**Kick-off: thirteen-slot cassette for film frames**

Our dicing customers move 150 mm wafers, taped to steel film frames, between mounter, saw, UV station, die bonder and store. They need an open-fronted rack that people carry and machines unload. We plan 1,500 a year, at a works cost below €180 each and no more than €8,000 of tooling.

**Fixed by frames and machines**
- Frame: 228 mm outside circle cut to 212 mm across its flats, 194 mm bore, 1.2 mm thick. Total side play is 1 to 2.5 mm. Nothing may touch the tape inside the bore.
- Thirteen levels at 9.5 mm pitch, within 0.05 mm. The lowest seat is 12.6 mm above the base.
- A frame pushed home lines up with the front of the base within 1 mm.
- The base is 221 mm wide and 212 mm long. The elevator's side guides start 50 mm behind the front. Around the front corners, 30 mm is free.

**Handling**
- Empty mass at most 2.1 kg. Allow 2 kg for a full load.
- One gloved hand carries it from above, with finger room of at least 70 x 30 mm. Whatever the hand holds takes the full weight with a factor of three against permanent bending.
- Full cassettes stack three high without sliding off. Height ready for stacking is at most 175 mm each.
- Frames must stay in during carrying, even if the cassette is tipped nose down. Secured frames may creep forward 5 mm at most.
- Releasing them takes one finger, 10 N or less, on a flat bench or on the elevator. It leaves the frames' path completely free and no loose part in the operator's hand.

**Surroundings**
- Cleanroom air at 20 to 25 °C, with spells in an 80 °C curing oven.
- Drops of deionised water, isopropanol wipes, and ultrasonic washing in neutral detergent.

## Design

### What the frames and the hand demand

The limits of 2.1 kg empty and 2 kg of load make 4.1 kg, so I design the lifting parts for 40 N. The bottom cassette of three carries two full ones and its own frames: 2 x 4.1 + 2 = 10.2 kg, or 100 N.

These loads are small. Position matters more: thirteen seats must agree from side to side, and every frame must stop at the same depth. The hardest case is a full cassette tipped nose down, when 20 N of frames leans on whatever closes the front.

### Two grooved walls

The frame's side flats can lie in facing grooves, which leaves the front open and the tape untouched. I consider three ways to make the walls:

- **Moulded plastic.** I expect a tool for two 212 x 152 mm walls with deep grooves to exceed the €8,000 limit.
- **Folded sheet ledges.** The 26 ledges would each carry their own bending error, against a pitch tolerance of 0.05 mm.
- **Milled aluminium.** One set-up cuts all thirteen grooves and the dowel holes, and needs no mould.

I choose 6063-T6, milled from extruded bar. Steel would weigh nearly three times as much and break the mass limit.

The grooves span 214 mm, which gives the frame 2 mm of play, 1 mm of it before an edge starts to climb an R0.5 root. Inside an overall width of 221 mm, that leaves a 3.5 mm wall behind each groove. Grooves 7.8 mm deep put the rib tips 198.4 mm apart. A centred flat overlaps its rib by 6.8 mm, or 5.8 mm when the frame sits fully to the other side. The rib still ends at least 1.2 mm outside the bore.

Grooves 5.8 mm high leave 3.7 mm ribs. Their mouths flare to 7.4 mm and the front inner edges are bevelled, to steer frames in.

### Stopping a round frame at the right depth

The rear of the frame is round at its corners, so two upright stop bars can meet it there. Contact with both bars also centres it. A cross-bar behind the rear flat would stand outside the 212 mm length, because the seated frame already fills it.

Each bar is 8 x 5 mm with R2 edges. The edge's centre lies 116 mm from the frame's centre, which is the 114 mm frame radius plus 2. The frame then sits flush with both ends of the walls. If the rack tips rear down, the frames' 20 N leans on the two bars at an angle: 10 / 0.559 = 18 N each.

### A gate that fits beside the frames

A bar across the front would also add to the length. A rod dropped through the front corner would need about 140 mm of headroom and become a loose part. A swinging wire avoids both, because the round rim leaves room at the corner.

The gate is a long C of 3 mm spring-hard 301 stainless, with its tips in two holes in the right wall's nose. Its 23.25 mm arms carry the upright 12.4 mm inside the rib tips. The arms point 2° short of the frames' centre, so opening moves the wire away from the frames at once.

A small spring under the upper tip lifts the lower arm into a notch 1.5 mm deep, open or shut. Pressing the wire down 1.8 mm frees the arm by 0.3 mm, and it swings 296° round the nose. The spring rate is about 0.58 N/mm. Compression of 1.4 mm fitted and 3.2 mm pressed gives 0.8 N and 1.9 N. The wire weighs only 0.11 N.

Open, the upright rests in a groove on the outside of the wall. It stands 1 mm proud there, ahead of the elevator's guides. In its swing it reaches 19 mm beyond the side and 11 mm beyond the front.

Nose down, the frames meet the wire at an angle, so 20 N becomes 20 / 0.665 = 30 N. Spread over 114 mm of a 130 mm span, this gives 15 x (65 - 28.5) = 548 N·mm. Divided by 2.65 mm³, that is about 210 MPa, which spring-hard wire can bear. The tips also spread. I estimate 1.3 mm, against 3.8 mm of engagement in the upper hole, and this needs a test.

The upright's middle bends too, and this sets the thickness. A 2.5 mm wire would bend by 5.6 x 30 x 130³ / (384 x 190,000 x 1.92) = 2.6 mm, which lets a frame forward by 2.6 / 0.665 = 3.9 mm. With 2.3 mm of free travel that makes 6.2 mm, over the 5 mm limit. The 3 mm wire bends 0.48 times as much and cuts the creep to 4.2 mm. Its lower hole ends 0.8 mm under the first seat, and the pressed tip still stands 1.2 mm inside the hole's straight part.

### Handles that vanish for stacking

The top frame reaches 128 mm. A 4 mm plate, 30 mm of finger room, a 10 mm grip and 5 mm stacking pins would bring a fixed handle to 177 mm, over the 175 mm limit. A single folding grip 12 mm thick, with 0.5 mm clear above and below, would need a recess 13 mm deep. Two 6 mm handles need only 7 mm and close together into one grip.

They fold into an 11 mm thick top plate and lie 0.5 mm below its top. The window between the legs is 81 mm wide. Raised, the grips leave about 37 mm above the plate.

The handles are 6061-T6. At 40 N, the grip sees 40 x 88.5 / 4 = 885 N·mm on 79 mm³, or 11 MPa. If one leg takes everything, its 3 mm pin sees 40 x 9 / 4 = 90 N·mm on 2.65 mm³, or 34 MPa. The top plate is weakest at the grips' bays. With one handle carrying everything, the nearer wall takes 22.5 N, and 22.5 x 59 = 1,330 N·mm on 333 mm³ is about 4 MPa.

The grips are centred 93 mm from the front and the frames 106 mm. The weight therefore hangs behind the hand and tends to raise the open end.

### Squaring and stacking the rack

Two dowels at each end of the top plate hold the walls level with each other, and two M4 screws clamp each joint. Two 22 x 4 mm bottom bars tie the lower edges. They sit 0.8 mm above the base, so only the walls touch the elevator or the cassette below.

A 5 mm pin in each top edge enters a 5.5 mm hole in the next cassette. With 50 N on each wall, offset 3.9 mm from the groove wall's middle, the stress is about 0.5 MPa.

### Making 1,500 a year

- **Walls:** milled, drilled and reamed. The grooves run right through, so they drain.
- **Top plate:** milling the tray's long channels from solid would cut away about a third of each blank. The cost aim favours an extruded tray, sawn to length, with only the ends, the two bays and the holes machined.
- **Bars:** sawn from flat stock, then machined and drilled.
- **Handles:** laser-cut from 6 mm plate, with heels and bevel milled and eyes drilled.
- **Gate:** wire bent at 6 mm centreline radius, and a coiled stainless spring.

Aluminium pieces are sandblasted and anodised 12 microns, with fitted and threaded holes plugged.

Bought parts are ISO 2338 dowels (four 3 x 20, four 3 x 10, two 5 x 12), four M4 x 16 cap screws, and countersunk M3 screws (four x 16, eight x 8). All are stainless.

### Building from the top plate outwards

1. Press the locating dowels into the top plate.
2. Lay in the handles and press their pins through the rims.
3. Fit and screw on the left wall, then the right.
4. Screw in the bottom bars from below.
5. Press in the stacking pins and screw on the stop bars.
6. Drop in the gate spring, enter the wire's lower tip, and spring the upper tip into its hole.

Screws get a threadlocker suited to 80 °C.

### Check against the brief

| Target | Verdict |
|---|---|
| Cost and tooling | Not costed; the extruded tray, stock bars and absence of moulds serve them, but prices for all pieces and the tray's extrusion die must be set against €180 and €8,000 before release |
| Side play; tape untouched | Met: 2 mm between groove bottoms, 1 mm on the flat of the seats; ribs stay 1.2 mm or more outside the bore |
| Thirteen levels, pitch, first seat | Drawn at 9.5 and 12.6 mm; the 0.05 mm is to be measured |
| Frame depth | Flush as drawn; to be measured |
| Base and free corners | Met: 221 x 212 mm; the gate's swing needs 19 mm |
| Empty mass | Met: 1.84 kg |
| Finger room | Met: a 70 x 37 mm rectangle fits |
| Lifting, factor of three | Met by calculation: highest stress 34 MPa, in a pin; three times that is 102 MPa, and soft 304 yields at about 200 MPa |
| Stack of three; height | Met: 157 mm over the pins |
| Creep of 5 mm | Met by calculation: 2.3 mm with an unbent wire, 4.2 mm under load; to be tested |
| Nose-down retention | To be tested, with jolts |
| Release at 10 N | 1.9 N from the spring; friction to be tested |
| Free path, no loose part | Met: the parked wire's upright clears the frames' edges by at least 1.5 mm, and its tips stay in their holes |
| Cleanroom, oven, water, wipes, washing | Materials suit them; wash and oven cycles to be tested, and particles shed by gate, handles and grooves to be measured |

Some weak spots stay open, and the buyer must be asked whether the operators can work with them. The operator must shut the gate, and nothing pushes a crept frame back home: left 2.3 mm forward once the wire has sprung straight, it misses the 1 mm line-up until someone pushes it in. The pressed arm clears the bench by only 0.1 mm, so the bench must be flat. One handle used alone lets the rack hang about 10° sideways. The top tray holds wash water until it is tipped out, and alkaline cleaners would strip the anodising.

design.py (build123d, millimetres) builds the pieces and their assembly, and ends with product, the parts list, where each made piece names the folder of its shop programs. Its other words: bodies: what moves as one, the first standing still; joins: how the copies of a body hold; joints: a tree, each at 0 in the pose drawn; after: joints that move first; holds_by: the pair that keeps a setting, or hand, or load; flexible: thin and springy; stops: copies that meet at the end of a range; springs: their two ends; order: each copy with the way it comes from, and how far; show: about six seconds of the product at work; comes_out: pulls right out; prop: only held or worked on; carries: the load of its use; yearly: how many are made in a year; spec: the ratings, loads, sizes and flows of such a product; turn: leaves its place by turning.

FILE: design.py
from math import acos, asin, atan2, degrees, hypot, radians, sqrt, tan

from build123d import *


# Film frame 150, the standard load
FRAME_D, FRAME_FLATS, FRAME_BORE, FRAME_T = 228, 212, 194, 1.2
NOTCH_XS, NOTCH_Y, NOTCH_RUN = (-60.4, 63.5), 91, 15  # locating notches at the rear
LOADED_SLOT = 11

# Side plates: frame slots for the film frame 150, 2 over its flats
WIDTH, LENGTH, HEIGHT = 221, 212, 152
SLOTS, PITCH, FIRST_SEAT = 13, 9.5, 12.6  # the seat is the top of a rib
SLOT_W, SLOT_DEPTH, ROOT_R = 5.8, 7.8, 0.5
SLOT_SPAN = FRAME_FLATS + 2
INSIDE = SLOT_SPAN - 2 * SLOT_DEPTH
SIDE_T = (WIDTH - INSIDE) / 2
SLOT_ZS = [FIRST_SEAT + SLOT_W / 2 + i * PITCH for i in range(SLOTS)]
NOSE_BEVEL, FLARE, FLARE_L = 5, 0.8, 7  # lead-in for the frames

# Screws and their holes
M3, M3_CLEAR, M3_HEAD, M3_KEY, M3_CSK = 3, 3.4, 6.72, 2, 7
M3_SINK = (M3_CSK - M3_HEAD) / 2
M3_DEPTH, SHORT_SCREW_L, STOP_SCREW_L = 6, 8, 16
M4, M4_CLEAR, M4_HEAD, M4_HEAD_H, M4_KEY, M4_CBORE = 4, 4.5, 7, 4, 3, 7.5
M4_DEPTH, TOP_SCREW_L = 13, 16

# Dowels to ISO 2338 m6
HOME_GAP = 0.2  # pressed home, each stops where the reamed hole ends
PIN_D, PIN_L, PIN_PROUD, PIN_Y = 5, 12, 5, LENGTH / 2  # stacking pins
PIN_HOLE, PIN_HOLE_DEPTH = 4.98, PIN_L - PIN_PROUD + HOME_GAP  # press fit
SOCKET_D, SOCKET_DEPTH = 5.5, 6.5  # takes the pin of the cassette below
DOWEL_D, DOWEL_L, DOWEL_PROUD, DOWEL_YS = 3, 10, 4, (-36, 36)  # hold the side plates level with each other
DOWEL_HOLE, DOWEL_HOLE_DEPTH = 2.98, DOWEL_L - DOWEL_PROUD + HOME_GAP  # press fit in the top plate
SLIP_HOLE, SLIP_DEPTH = 3.03, 5  # slip fit in the side plates

# Top plate: an extruded tray with two rims and two beams; the grips' bays part each beam into a block and two bosses
TOP_L, TOP_T, TOP_Y, RECESS, RIM = 108, 11, 93, 7, 5
BEAM_Y, BEAM_W, CHANNEL_R, BLOCK_L, BOSS_L = 30, 20, 0.5, 92, 22
TOP_SCREW_YS, TOP_SCREW_DROP = (-BEAM_Y, BEAM_Y), 6
BEAM_IN, BEAM_OUT, RIM_IN = BEAM_Y - BEAM_W / 2, BEAM_Y + BEAM_W / 2, TOP_L / 2 - RIM
CHANNELS = [(-RIM_IN, -BEAM_OUT), (-BEAM_IN, BEAM_IN), (BEAM_OUT, RIM_IN)]
BAY_L = (INSIDE - BLOCK_L) / 2 - BOSS_L

# Handles
HANDLE_W, HANDLE_T, REACH, HANDLE_R, LEG_PLAY = 96, 6, 55, 12, 0.5
GRIP_W, FINGERS, FINGER_R, CUSP_R = 10, 4, 12, 5  # finger scallops
LIFT_BEVEL = 3  # lets a fingertip under the folded grip
PIVOT_X, PIVOT_DROP, HEEL = 13, RECESS / 2, HANDLE_T / 2  # the round heel turns clear of the tray's floor
AXLE_L, AXLE_SUNK, EYE_D = 20, 3, 3.1  # dowels pressed in through the rims, which leaves two holes in each
AXLE_HOLE_DEPTH = AXLE_SUNK + AXLE_L + HOME_GAP
LEG_W = HANDLE_W / 2 - BEAM_OUT - LEG_PLAY
BAY_DEPTH = PIVOT_DROP + HANDLE_T / 2  # the folded grip rests on the bay's floor

# Bottom bars
BAR_W, BAR_T, BAR_BEVEL = 22, 4, 2
BAR_LIFT = 0.8  # only the side plates stand on the load port or the cassette below
BAR_YS = [LENGTH / 2 + y for y in (-49, 49)]
MORTISE_DEPTH, MORTISE_PLAY, MORTISE_R = 9, 0.5, 2.5  # let into the side plates
BAR_SCREW_IN, BAR_SCREW_YS = 4, (-5, 5)  # screwed from below
BAR_L, MORTISE_H = INSIDE + 2 * (MORTISE_DEPTH - MORTISE_PLAY), BAR_LIFT + BAR_T

# Stop bars: their round edges halt the frame flush with both ends of the side plates
FRAME_Y, FRAME_Z = LENGTH / 2, FIRST_SEAT + (LOADED_SLOT - 1) * PITCH
STOP_T, STOP_W, STOP_L, STOP_R = 5, 8, 134, 2
STOP_Y = FRAME_Y + sqrt((FRAME_D / 2 + STOP_R) ** 2 - (INSIDE / 2 - STOP_T + STOP_R) ** 2) + STOP_W / 2 - STOP_R
STOP_Z, STOP_SCREW_ZS = 70.5, (-40, 40)
RIB_GAP = 5  # the lower screw passes through a gap in its rib, behind the bar

# Gate wire: pressed down it swings; let go, a spring lifts its lower arm into a notch, open or shut
WIRE_D, GATE_Y, UPPER_ARM_Z = 3, 14, 149.5
ARM = 23.25
WIRE_R = 2 * WIRE_D  # the least for spring wire, so the upper tip's corner is round too
TIP_HOLE, UPPER_TIP_Z, LOWER_TIP_Z, TIP_CHAMFER = 3.2, 138.2, 11.5, 0.2
LOCK_W, LOCK_DEPTH, PRESS = 3.2, 1.5, 1.8  # the notches and the stroke that frees the arm
SPRING_D, SPRING_WIRE, SPRING_COILS, SPRING_FREE, SPRING_L = 1.9, 0.22, 7.5, 6.4, 5  # 0.8 N fitted, 1.9 N pressed
SPRING_BORE = 2.1  # the pressed tip lands on this bore's shoulder

# Nose of the right plate
NOSE_L, NOSE_TOP, NOSE_LIFT, STEP_R = 39, 142, 3.4, 2.5
PARK_W, PARK_DEPTH = 5, 2
RELIEF_W, RELIEF_TOP, RELIEF_DEPTH = 9, 10, 3.5  # room for the wire's lower bend
LOWER_HOLE_Z, BEND_ROOF_Z = 11.8, 7  # blind under the first seat; the notches are deeper at the tip's bend
TIP_CSK, TIP_CSK_ANGLE = 9.1, 60  # a funnel that clears the bend and leaves the pressed tip in its hole
LUG_W, LUG_L, LUG_Y, LUG_Z = 5, 8, GATE_Y + 3, 1  # ends the swing at the shut notch
LOWER_ARM_Z = NOSE_LIFT + LOCK_DEPTH - WIRE_D / 2
SPRING_Z = UPPER_TIP_Z - SPRING_L

# Ends of travel
GATE_X = (INSIDE + SIDE_T) / 2
GATE_OPEN = degrees(acos((SIDE_T / 2 - PARK_DEPTH + WIRE_D / 2) / ARM))
SHORT_OF_CENTRE = 2  # shut, the arms point nearly at the frames' centre, so the wire opens away from them
GATE_SHUT = degrees(atan2(FRAME_Y - GATE_Y, -GATE_X)) + SHORT_OF_CENTRE
GATE_SWING = 360 + GATE_OPEN - GATE_SHUT
HANDLE_SWING = 180 - degrees(asin(HANDLE_T / 2 / PIVOT_X))  # one handle alone swings over onto the other
GRIPS_MEET = 90 + degrees(asin(PIVOT_X / hypot(REACH, HANDLE_T / 2)) - atan2(HANDLE_T / 2, REACH))
PIVOT_Z = HEIGHT - PIVOT_DROP

UP = (Align.CENTER, Align.CENTER, Align.MIN)
DOWN = (Align.CENTER, Align.CENTER, Align.MAX)
SIDES = (-1, 1)


def drill_point(d):
    return d / 2 / tan(radians(59))


def blind_hole(d, depth):
    """What a twist drill takes out, from the origin down."""
    with BuildPart() as hole:
        with BuildSketch(Plane.XZ):
            Polygon((0, 0), (0, -depth - drill_point(d)), (d / 2, -depth), (d / 2, 0), align=None)
        revolve(axis=Axis.Z)
    return hole.part


def slot():
    """One groove, with its flared mouth and round roots."""
    with BuildPart() as groove:
        with BuildSketch(Plane.YZ):
            Polygon((0, 0), (LENGTH, 0), (LENGTH, SLOT_W / 2), (FLARE_L, SLOT_W / 2), (0, SLOT_W / 2 + FLARE), align=None)
            mirror(about=Plane.XZ)
        extrude(amount=SLOT_DEPTH)
        floor = groove.faces().sort_by(Axis.X)[-1]
        fillet(floor.edges().filter_by(Axis.Z, reverse=True), ROOT_R)
    return groove.part


def side_plate():
    """What both side plates share, right-handed; the rib tips lie at x = 0."""
    groove, tapped, slip_hole = slot(), blind_hole(M3, M3_DEPTH), blind_hole(SLIP_HOLE, SLIP_DEPTH)
    pin_hole, socket = blind_hole(PIN_HOLE, PIN_HOLE_DEPTH), blind_hole(SOCKET_D, SOCKET_DEPTH)
    with BuildPart() as plate:
        Box(SIDE_T, LENGTH, HEIGHT, align=Align.MIN)
        chamfer(plate.edges().filter_by(Axis.Z).sort_by_distance((0, 0, 0))[0], NOSE_BEVEL)
        with Locations(*[(0, 0, z) for z in SLOT_ZS]):
            add(groove, mode=Mode.SUBTRACT)
        with BuildSketch(Plane.YZ):
            with Locations(*[(y, 0) for y in BAR_YS]):
                RectangleRounded(BAR_W + 2 * MORTISE_PLAY, 2 * MORTISE_H, MORTISE_R)
        extrude(amount=MORTISE_DEPTH, mode=Mode.SUBTRACT)
        with Locations((SLOT_DEPTH / 2, STOP_Y, STOP_Z + STOP_SCREW_ZS[0])):
            Box(SLOT_DEPTH, RIB_GAP, PITCH, mode=Mode.SUBTRACT)
        with Locations(*[(0, TOP_Y + y, HEIGHT - TOP_SCREW_DROP) for y in DOWEL_YS]):
            add(slip_hole, rotation=(0, -90, 0), mode=Mode.SUBTRACT)
        with Locations(Plane.YZ.offset(SIDE_T)):
            with Locations(*[(TOP_Y + y, HEIGHT - TOP_SCREW_DROP) for y in TOP_SCREW_YS]):
                CounterBoreHole(M4_CLEAR / 2, M4_CBORE / 2, M4_HEAD_H)
            with Locations(*[(STOP_Y, STOP_Z + z) for z in STOP_SCREW_ZS]):
                CounterSinkHole(M3_CLEAR / 2, M3_CSK / 2, counter_sink_angle=90)
        with Locations((SIDE_T / 2, PIN_Y, HEIGHT)):
            add(pin_hole, mode=Mode.SUBTRACT)
        with Locations((SIDE_T / 2, PIN_Y, 0)):
            add(socket, rotation=(180, 0, 0), mode=Mode.SUBTRACT)
        with Locations(*[(BAR_SCREW_IN, bar + y, MORTISE_H) for bar in BAR_YS for y in BAR_SCREW_YS]):
            add(tapped, rotation=(180, 0, 0), mode=Mode.SUBTRACT)
    return plate.part


def make_left_plate():
    return side_plate().mirror(Plane.YZ)


def make_right_plate():
    blank = side_plate()
    with BuildPart() as plate:
        add(blank)
        with BuildSketch(Plane.YZ):  # steps in the nose for the gate's arms
            with Locations((0, HEIGHT)):
                RectangleRounded(2 * NOSE_L, 2 * (HEIGHT - NOSE_TOP), STEP_R)
            Rectangle(NOSE_L, NOSE_LIFT, align=Align.MIN)
        extrude(amount=SIDE_T, mode=Mode.SUBTRACT)
        with Locations((0, LUG_Y, LUG_Z)):
            Box(LUG_W, LUG_L, NOSE_LIFT - LUG_Z, align=Align.MIN)
        with Locations((SIDE_T - PARK_DEPTH, NOSE_L - PARK_W, 0)):  # parking groove
            Box(PARK_DEPTH, PARK_W, HEIGHT, align=Align.MIN, mode=Mode.SUBTRACT)
        with BuildSketch(Plane.YZ.offset(SIDE_T)):
            with Locations((NOSE_L - RELIEF_W / 2, 0)):
                SlotOverall(2 * RELIEF_TOP, RELIEF_W, rotation=90)
        extrude(amount=-RELIEF_DEPTH, mode=Mode.SUBTRACT)
        with Locations((SIDE_T / 2, GATE_Y, NOSE_TOP)):  # upper pivot, over the spring's bore
            CounterBoreHole(SPRING_BORE / 2, TIP_HOLE / 2, NOSE_TOP - UPPER_TIP_Z + PRESS, NOSE_TOP - SPRING_Z)
        with Locations(Location((SIDE_T / 2, GATE_Y, 0), (180, 0, 0))):  # lower pivot
            CounterSinkHole(TIP_HOLE / 2, TIP_CSK / 2 + NOSE_LIFT * tan(radians(TIP_CSK_ANGLE / 2)), LOWER_HOLE_Z, TIP_CSK_ANGLE)
        for reach, roof in ((ARM - WIRE_R, NOSE_LIFT + LOCK_DEPTH), (WIRE_R - LOCK_W / 2, BEND_ROOF_Z)):
            with BuildSketch():  # the two notches, deeper at the tip's bend
                for angle in (GATE_OPEN, GATE_SHUT):
                    with Locations(Pos(SIDE_T / 2, GATE_Y) * Rot(Z=angle) * Pos(reach / 2, 0)):
                        SlotCenterToCenter(reach, LOCK_W)
            extrude(amount=roof, mode=Mode.SUBTRACT)
    return plate.part


def make_top_plate():
    tapped, dowel_hole = blind_hole(M4, M4_DEPTH), blind_hole(DOWEL_HOLE, DOWEL_HOLE_DEPTH)
    axle_hole = blind_hole(DOWEL_HOLE, AXLE_HOLE_DEPTH)
    with BuildPart() as plate:
        with BuildSketch(Plane.YZ):
            Rectangle(TOP_L, TOP_T, align=(Align.CENTER, Align.MAX))
            for y0, y1 in CHANNELS:
                with Locations(((y0 + y1) / 2, 0)):
                    RectangleRounded(y1 - y0, 2 * RECESS, CHANNEL_R, mode=Mode.SUBTRACT)
        extrude(amount=INSIDE / 2, both=True)
        with GridLocations(BLOCK_L + BAY_L, 0, 2, 1):
            Box(BAY_L, HANDLE_W, BAY_DEPTH, align=DOWN, mode=Mode.SUBTRACT)
        for hole, ys in ((tapped, TOP_SCREW_YS), (dowel_hole, DOWEL_YS)):
            with Locations(*[Location((s * INSIDE / 2, y, -TOP_SCREW_DROP), (0, s * 90, 0)) for s in SIDES for y in ys]):
                add(hole, mode=Mode.SUBTRACT)
        with Locations(*[Location((x, s * TOP_L / 2, -PIVOT_DROP), (-s * 90, 0, 0)) for s in SIDES for x in (-PIVOT_X, PIVOT_X)]):
            add(axle_hole, mode=Mode.SUBTRACT)
    return plate.part


def handle_outline():
    window, finger_x = HANDLE_W - 2 * LEG_W, REACH - GRIP_W - FINGER_R
    step = (window - 2 * FINGER_R) / (FINGERS - 1)
    cusp = sqrt((FINGER_R + CUSP_R) ** 2 - (step / 2) ** 2)
    with BuildSketch() as outline:
        with Locations((-HEEL, 0)):
            Rectangle(HEEL + REACH, HANDLE_W, align=(Align.MIN, Align.CENTER))
        fillet(outline.vertices().group_by(Axis.X)[-1], HANDLE_R)
        with BuildLine():  # hand hole: scallops with round cusps between them
            at = Polyline((finger_x, window / 2), (-HEEL, window / 2), (-HEEL, -window / 2), (finger_x, -window / 2)) @ 1
            x, half = finger_x + cusp * FINGER_R / (FINGER_R + CUSP_R), step / 2 * CUSP_R / (FINGER_R + CUSP_R)
            for y in [(i - FINGERS / 2) * step for i in range(1, FINGERS)]:
                RadiusArc(at, (x, y - half), -FINGER_R)
                at = (x, y + half)
                RadiusArc((x, y - half), at, CUSP_R)
            RadiusArc(at, (finger_x, window / 2), -FINGER_R)
        make_face(mode=Mode.SUBTRACT)
    return outline.sketch


def make_handle():
    outline = handle_outline()
    with BuildPart() as handle:
        extrude(outline, amount=HANDLE_T / 2, both=True)
        with BuildSketch(Plane.XZ):  # round heels, eyes, and the bevel under the grip
            Rectangle(HEEL, HANDLE_T, align=(Align.MAX, Align.CENTER))
            Circle(HEEL, mode=Mode.SUBTRACT)
            Circle(EYE_D / 2)
            with Locations((REACH, -HANDLE_T / 2)):
                Polygon((0, 0), (0, LIFT_BEVEL), (-LIFT_BEVEL, 0), align=None)
        extrude(amount=HANDLE_W / 2, both=True, mode=Mode.SUBTRACT)
    return handle.part


def bar_holes():
    return [(s * (INSIDE / 2 + BAR_SCREW_IN), y) for s in SIDES for y in BAR_SCREW_YS]


def make_bottom_bar():
    with BuildPart() as bar:
        Box(BAR_L, BAR_W, BAR_T, align=UP)
        chamfer(bar.edges().filter_by(Axis.X).group_by(Axis.Z)[-1], BAR_BEVEL)
        with Locations(*[Location((x, y, 0), (180, 0, 0)) for x, y in bar_holes()]):
            CounterSinkHole(M3_CLEAR / 2, M3_CSK / 2, counter_sink_angle=90)
    return bar.part


def make_stop_bar():
    with BuildPart() as bar:
        Box(STOP_T, STOP_W, STOP_L)
        fillet(bar.edges().filter_by(Axis.Z).group_by(Axis.X)[-1], STOP_R)
        with Locations(*[Location((0, 0, z), (0, 90, 0)) for z in STOP_SCREW_ZS]):
            Hole(M3 / 2)
    return bar.part


def make_gate_wire():
    with BuildPart() as wire:
        with BuildLine(Plane.XZ):
            FilletPolyline((0, UPPER_TIP_Z), (0, UPPER_ARM_Z), (ARM, UPPER_ARM_Z),
                           (ARM, LOWER_ARM_Z), (0, LOWER_ARM_Z), (0, LOWER_TIP_Z), radius=WIRE_R)
        with BuildSketch(Plane.XY.offset(UPPER_TIP_Z)):
            Circle(WIRE_D / 2)
        sweep()
        chamfer(wire.faces().filter_by(GeomType.PLANE).edges(), TIP_CHAMFER)
    return wire.part


def make_gate_spring():
    with BuildPart() as spring:
        Cylinder(SPRING_D / 2, SPRING_L, align=UP)
        Hole(SPRING_D / 2 - SPRING_WIRE)
    return spring.part


def make_film_frame():
    with BuildPart() as frame:
        with BuildSketch():
            Circle(FRAME_D / 2)
            Rectangle(FRAME_FLATS, FRAME_FLATS, mode=Mode.INTERSECT)
            Circle(FRAME_BORE / 2, mode=Mode.SUBTRACT)
            for s, x in zip(SIDES, NOTCH_XS):
                with Locations((x, NOTCH_Y)):
                    Polygon(*[(0, 0), (0, NOTCH_RUN), (-s * NOTCH_RUN, NOTCH_RUN)][::s], align=None, mode=Mode.SUBTRACT)
        extrude(amount=FRAME_T)
    return frame.part


def make_dowel(d, length):
    with BuildPart() as dowel:
        Cylinder(d / 2, length, align=UP)
        chamfer(dowel.edges().filter_by(GeomType.CIRCLE), d / 10)
    return dowel.part


def make_cap_screw():
    with BuildPart() as screw:
        Cylinder(M4_HEAD / 2, M4_HEAD_H, align=UP)
        Cylinder(M4 / 2, TOP_SCREW_L, align=DOWN)
        rims = screw.edges().filter_by(GeomType.CIRCLE).sort_by(Axis.Z)
        chamfer([rims[0], rims[-1]], M4 / 10)
        with BuildSketch(Plane.XY.offset(M4_HEAD_H)):
            RegularPolygon(M4_KEY / 2, 6, major_radius=False)
        extrude(amount=-0.55 * M4, mode=Mode.SUBTRACT)
    return screw.part


def make_countersunk_screw(length):
    with BuildPart() as screw:
        Cone(M3 / 2, M3_HEAD / 2, (M3_HEAD - M3) / 2, align=DOWN)
        Cylinder(M3 / 2, length, align=DOWN)
        chamfer(screw.edges().sort_by(Axis.Z)[0], M3 / 10)
        with BuildSketch():
            RegularPolygon(M3_KEY / 2, 6, major_radius=False)
        extrude(amount=-0.45 * M3, mode=Mode.SUBTRACT)
    return screw.part


if __name__ == "__main__":
    handle, bar, stop, top_screw = make_handle(), make_bottom_bar(), make_stop_bar(), make_cap_screw()
    pin, axle, dowel = make_dowel(PIN_D, PIN_L), make_dowel(DOWEL_D, AXLE_L), make_dowel(DOWEL_D, DOWEL_L)
    short_screw, stop_screw = make_countersunk_screw(SHORT_SCREW_L), make_countersunk_screw(STOP_SCREW_L)
    assembly = Compound(children=[
        Location((-INSIDE / 2, 0, 0)) * make_left_plate(),  # Left plate-1
        Location((INSIDE / 2, 0, 0)) * make_right_plate(),  # Right plate-1
        Location((0, TOP_Y, HEIGHT)) * make_top_plate(),  # Top plate-1
        *[Location((0, y, BAR_LIFT)) * bar for y in BAR_YS],  # Bottom bar
        *[Location((s * (INSIDE - STOP_T) / 2, STOP_Y, STOP_Z), 90 + s * 90) * stop for s in SIDES],  # Stop bar
        Location((GATE_X, GATE_Y, 0), GATE_OPEN) * make_gate_wire(),  # Gate wire-1
        Location((GATE_X, GATE_Y, SPRING_Z)) * make_gate_spring(),  # Gate spring-1
        *[Location((s * PIVOT_X, TOP_Y, PIVOT_Z), 90 - s * 90) * handle for s in SIDES],  # Handle
        *[Location((x, TOP_Y + s * (TOP_L / 2 - AXLE_SUNK), PIVOT_Z), (s * 90, 0, 0)) * axle
          for s in SIDES for x in (-PIVOT_X, PIVOT_X)],  # Handle pin
        *[Location((s * (INSIDE / 2 + DOWEL_PROUD), TOP_Y + y, HEIGHT - TOP_SCREW_DROP), (0, -s * 90, 0)) * dowel
          for s in SIDES for y in DOWEL_YS],  # Locating pin
        *[Location((s * GATE_X, PIN_Y, HEIGHT + PIN_PROUD - PIN_L)) * pin for s in SIDES],  # Stacking pin
        *[Location((s * (WIDTH / 2 - M4_HEAD_H), TOP_Y + y, HEIGHT - TOP_SCREW_DROP), (0, s * 90, 0)) * top_screw
          for s in SIDES for y in TOP_SCREW_YS],  # Top screw
        *[Location((s * (WIDTH / 2 - M3_SINK), STOP_Y, STOP_Z + z), (0, s * 90, 0)) * stop_screw
          for s in SIDES for z in STOP_SCREW_ZS],  # Stop screw
        *[Location((x, bar_y + y, BAR_LIFT + M3_SINK), (180, 0, 0)) * short_screw for bar_y in BAR_YS for x, y in bar_holes()],  # Bar screw
        Location((0, FRAME_Y, FRAME_Z)) * make_film_frame(),  # Film frame-1
    ])

ALUMINIUM = "aluminium 6063-T6"
BLACK = {"material": ALUMINIUM, "finish": "black anodised"}
STAINLESS = {"material": "stainless steel 304", "finish": "stainless steel"}


def copies(name, first, last):
    return [f"{name}-{i}" for i in range(first, last + 1)]


def swing_gate(angle):
    """Press, turn, let go."""
    return [{"move": {"gate.slide": PRESS}, "seconds": 0.25}, {"move": {"gate.turn": angle}, "seconds": 1},
            {"move": {"gate.slide": 0}, "seconds": 0.25}]


product = {
    "name": "13-slot cassette for 6-inch wafer frames",
    "yearly": 1500,
    "pieces": {
        "Left plate": {"folder": "left_plate", **BLACK},
        "Right plate": {"folder": "right_plate", **BLACK},
        "Top plate": {"folder": "top_plate", **BLACK},
        "Bottom bar": {"folder": "bottom_bar", **BLACK},
        "Stop bar": {"folder": "stop_bar", **BLACK},
        "Handle": {"folder": "handle", **BLACK, "material": "aluminium 6061-T6"},
        "Gate spring": {"folder": "gate_spring", **STAINLESS},
        "Gate wire": {"folder": "gate_wire", "material": "stainless spring steel 301", "finish": "stainless steel", "flexible": True},
        "Film frame": {"bought": "film frame 150", "material": "stainless steel 420", "finish": "stainless steel", "prop": True},
        "Handle pin": {"bought": f"ISO2338 {DOWEL_D}x{AXLE_L}", **STAINLESS},
        "Locating pin": {"bought": f"ISO2338 {DOWEL_D}x{DOWEL_L}", **STAINLESS},
        "Stacking pin": {"bought": f"ISO2338 {PIN_D}x{PIN_L}", **STAINLESS},
        "Top screw": {"bought": f"ISO4762 M4x{TOP_SCREW_L}", **STAINLESS},
        "Stop screw": {"bought": f"ISO10642 M3x{STOP_SCREW_L}", **STAINLESS},
        "Bar screw": {"bought": f"ISO10642 M3x{SHORT_SCREW_L}", **STAINLESS},
    },
    "bodies": {"rack": ["Top plate-1"], "gate": ["Gate wire-1"], "left handle": ["Handle-1"], "right handle": ["Handle-2"],
               "load": ["Film frame-1"]},
    "joins": [["Stacking pin-1", "Left plate-1", "press"], ["Stacking pin-2", "Right plate-1", "press"],
              *[[name, "Top plate-1", "press"] for name in copies("Handle pin", 1, 4) + copies("Locating pin", 1, 4)]],
    "joints": [
        {"name": "gate", "type": "turn-slide", "on": "rack", "moves": "gate", "at": [GATE_X, GATE_Y, NOSE_TOP], "axis": [0, 0, -1],
         "range": {"slide": [0, PRESS], "turn": [0, GATE_SWING]}, "after": {"gate.slide": PRESS},
         "holds_by": ["Gate wire-1", "Right plate-1"]},
        {"name": "left handle", "type": "hinge", "on": "rack", "moves": "left handle", "at": [-PIVOT_X, TOP_Y, PIVOT_Z],
         "axis": [0, 1, 0], "range": [0, HANDLE_SWING], "holds_by": "hand"},
        {"name": "right handle", "type": "hinge", "on": "rack", "moves": "right handle", "at": [PIVOT_X, TOP_Y, PIVOT_Z],
         "axis": [0, -1, 0], "range": [0, HANDLE_SWING], "holds_by": "hand"},
        {"name": "unload", "type": "slide", "on": "rack", "moves": "load", "at": [0, FRAME_Y, FRAME_Z], "axis": [0, -1, 0],
         "range": [0, LENGTH], "comes_out": True},
    ],
    "stops": [
        *[{"joint": "gate.turn", "at": at, "between": ["Gate wire-1", "Right plate-1"]} for at in (0, GATE_SWING)],
        *[{"joint": "gate.slide", "at": at, "between": ["Gate wire-1", "Right plate-1"]} for at in (0, PRESS)],
        {"joint": "left handle", "at": 0, "between": ["Handle-1", "Top plate-1"]},
        {"joint": "left handle", "at": HANDLE_SWING, "between": ["Handle-1", "Handle-2"]},
        {"joint": "right handle", "at": 0, "between": ["Handle-2", "Top plate-1"]},
        {"joint": "right handle", "at": HANDLE_SWING, "between": ["Handle-2", "Handle-1"]},
        {"joint": "unload", "at": 0, "between": ["Film frame-1", "Stop bar-1"]},
    ],
    "springs": [{"copy": "Gate spring-1", "from": ["rack", [GATE_X, GATE_Y, SPRING_Z]], "to": ["gate", [GATE_X, GATE_Y, UPPER_TIP_Z]]}],
    "order": [  # all screws are set with threadlocker, which is listed as no join
        {"put": ["Top plate-1"]},
        {"put": copies("Locating pin", 1, 2), "from": [-1, 0, 0], "travel": 15},
        {"put": copies("Locating pin", 3, 4), "from": [1, 0, 0], "travel": 15},
        {"put": copies("Handle", 1, 2), "from": [0, 0, 1], "travel": 15},
        {"put": copies("Handle pin", 1, 2), "from": [0, -1, 0], "travel": 30},
        {"put": copies("Handle pin", 3, 4), "from": [0, 1, 0], "travel": 30},
        {"put": ["Left plate-1"], "from": [-1, 0, 0], "travel": 20},
        {"put": copies("Top screw", 1, 2), "from": [-1, 0, 0], "travel": 25},
        {"put": ["Right plate-1"], "from": [1, 0, 0], "travel": 20},
        {"put": copies("Top screw", 3, 4), "from": [1, 0, 0], "travel": 25},
        {"put": copies("Bottom bar", 1, 2), "from": [0, 0, -1], "travel": 15},
        {"put": copies("Bar screw", 1, 8), "from": [0, 0, -1], "travel": 15},
        {"put": copies("Stacking pin", 1, 2), "from": [0, 0, 1], "travel": 15},
        {"put": copies("Stop bar", 1, 2), "from": [0, 1, 0], "travel": 50},
        {"put": copies("Stop screw", 1, 2), "from": [-1, 0, 0], "travel": 25},
        {"put": copies("Stop screw", 3, 4), "from": [1, 0, 0], "travel": 25},
        {"put": ["Gate spring-1"], "from": [0, 0, 1], "travel": 25},
        {"put": ["Gate wire-1"], "from": [1, 0, 0], "travel": 20},  # lower tip first, then the upper is sprung 4 into its hole
        {"put": ["Film frame-1"], "from": [0, -1, 0], "travel": 220},
    ],
    "show": [
        {"move": {"unload": 120}, "seconds": 0.8},
        {"move": {"unload": 0}, "seconds": 0.8},
        *swing_gate(GATE_SWING),
        {"move": {"left handle": GRIPS_MEET, "right handle": GRIPS_MEET}, "seconds": 1},
        {"move": {"left handle": 0, "right handle": 0}, "seconds": 0.7},
        *swing_gate(0),
    ],
    "carries": [{"on": ["Left plate-1", "Right plate-1"], "newtons": 100}],  # its own frames and two full cassettes on top
    "spec": {
        "size": [WIDTH, LENGTH, HEIGHT + PIN_PROUD], "grams": 1840,  # the empty rack; the parked wire stands 1 wider
        "wafer": 150, "range_c": [20, 80],
        "mates": [["Left plate-1", "frame slots 150"], ["Right plate-1", "frame slots 150"], ["Film frame-1", "film frame 150"]],
        "loads": [{"on": name, "newtons": 40, "way": [0, 0, 1]} for name in copies("Handle", 1, 2)],
    },
}
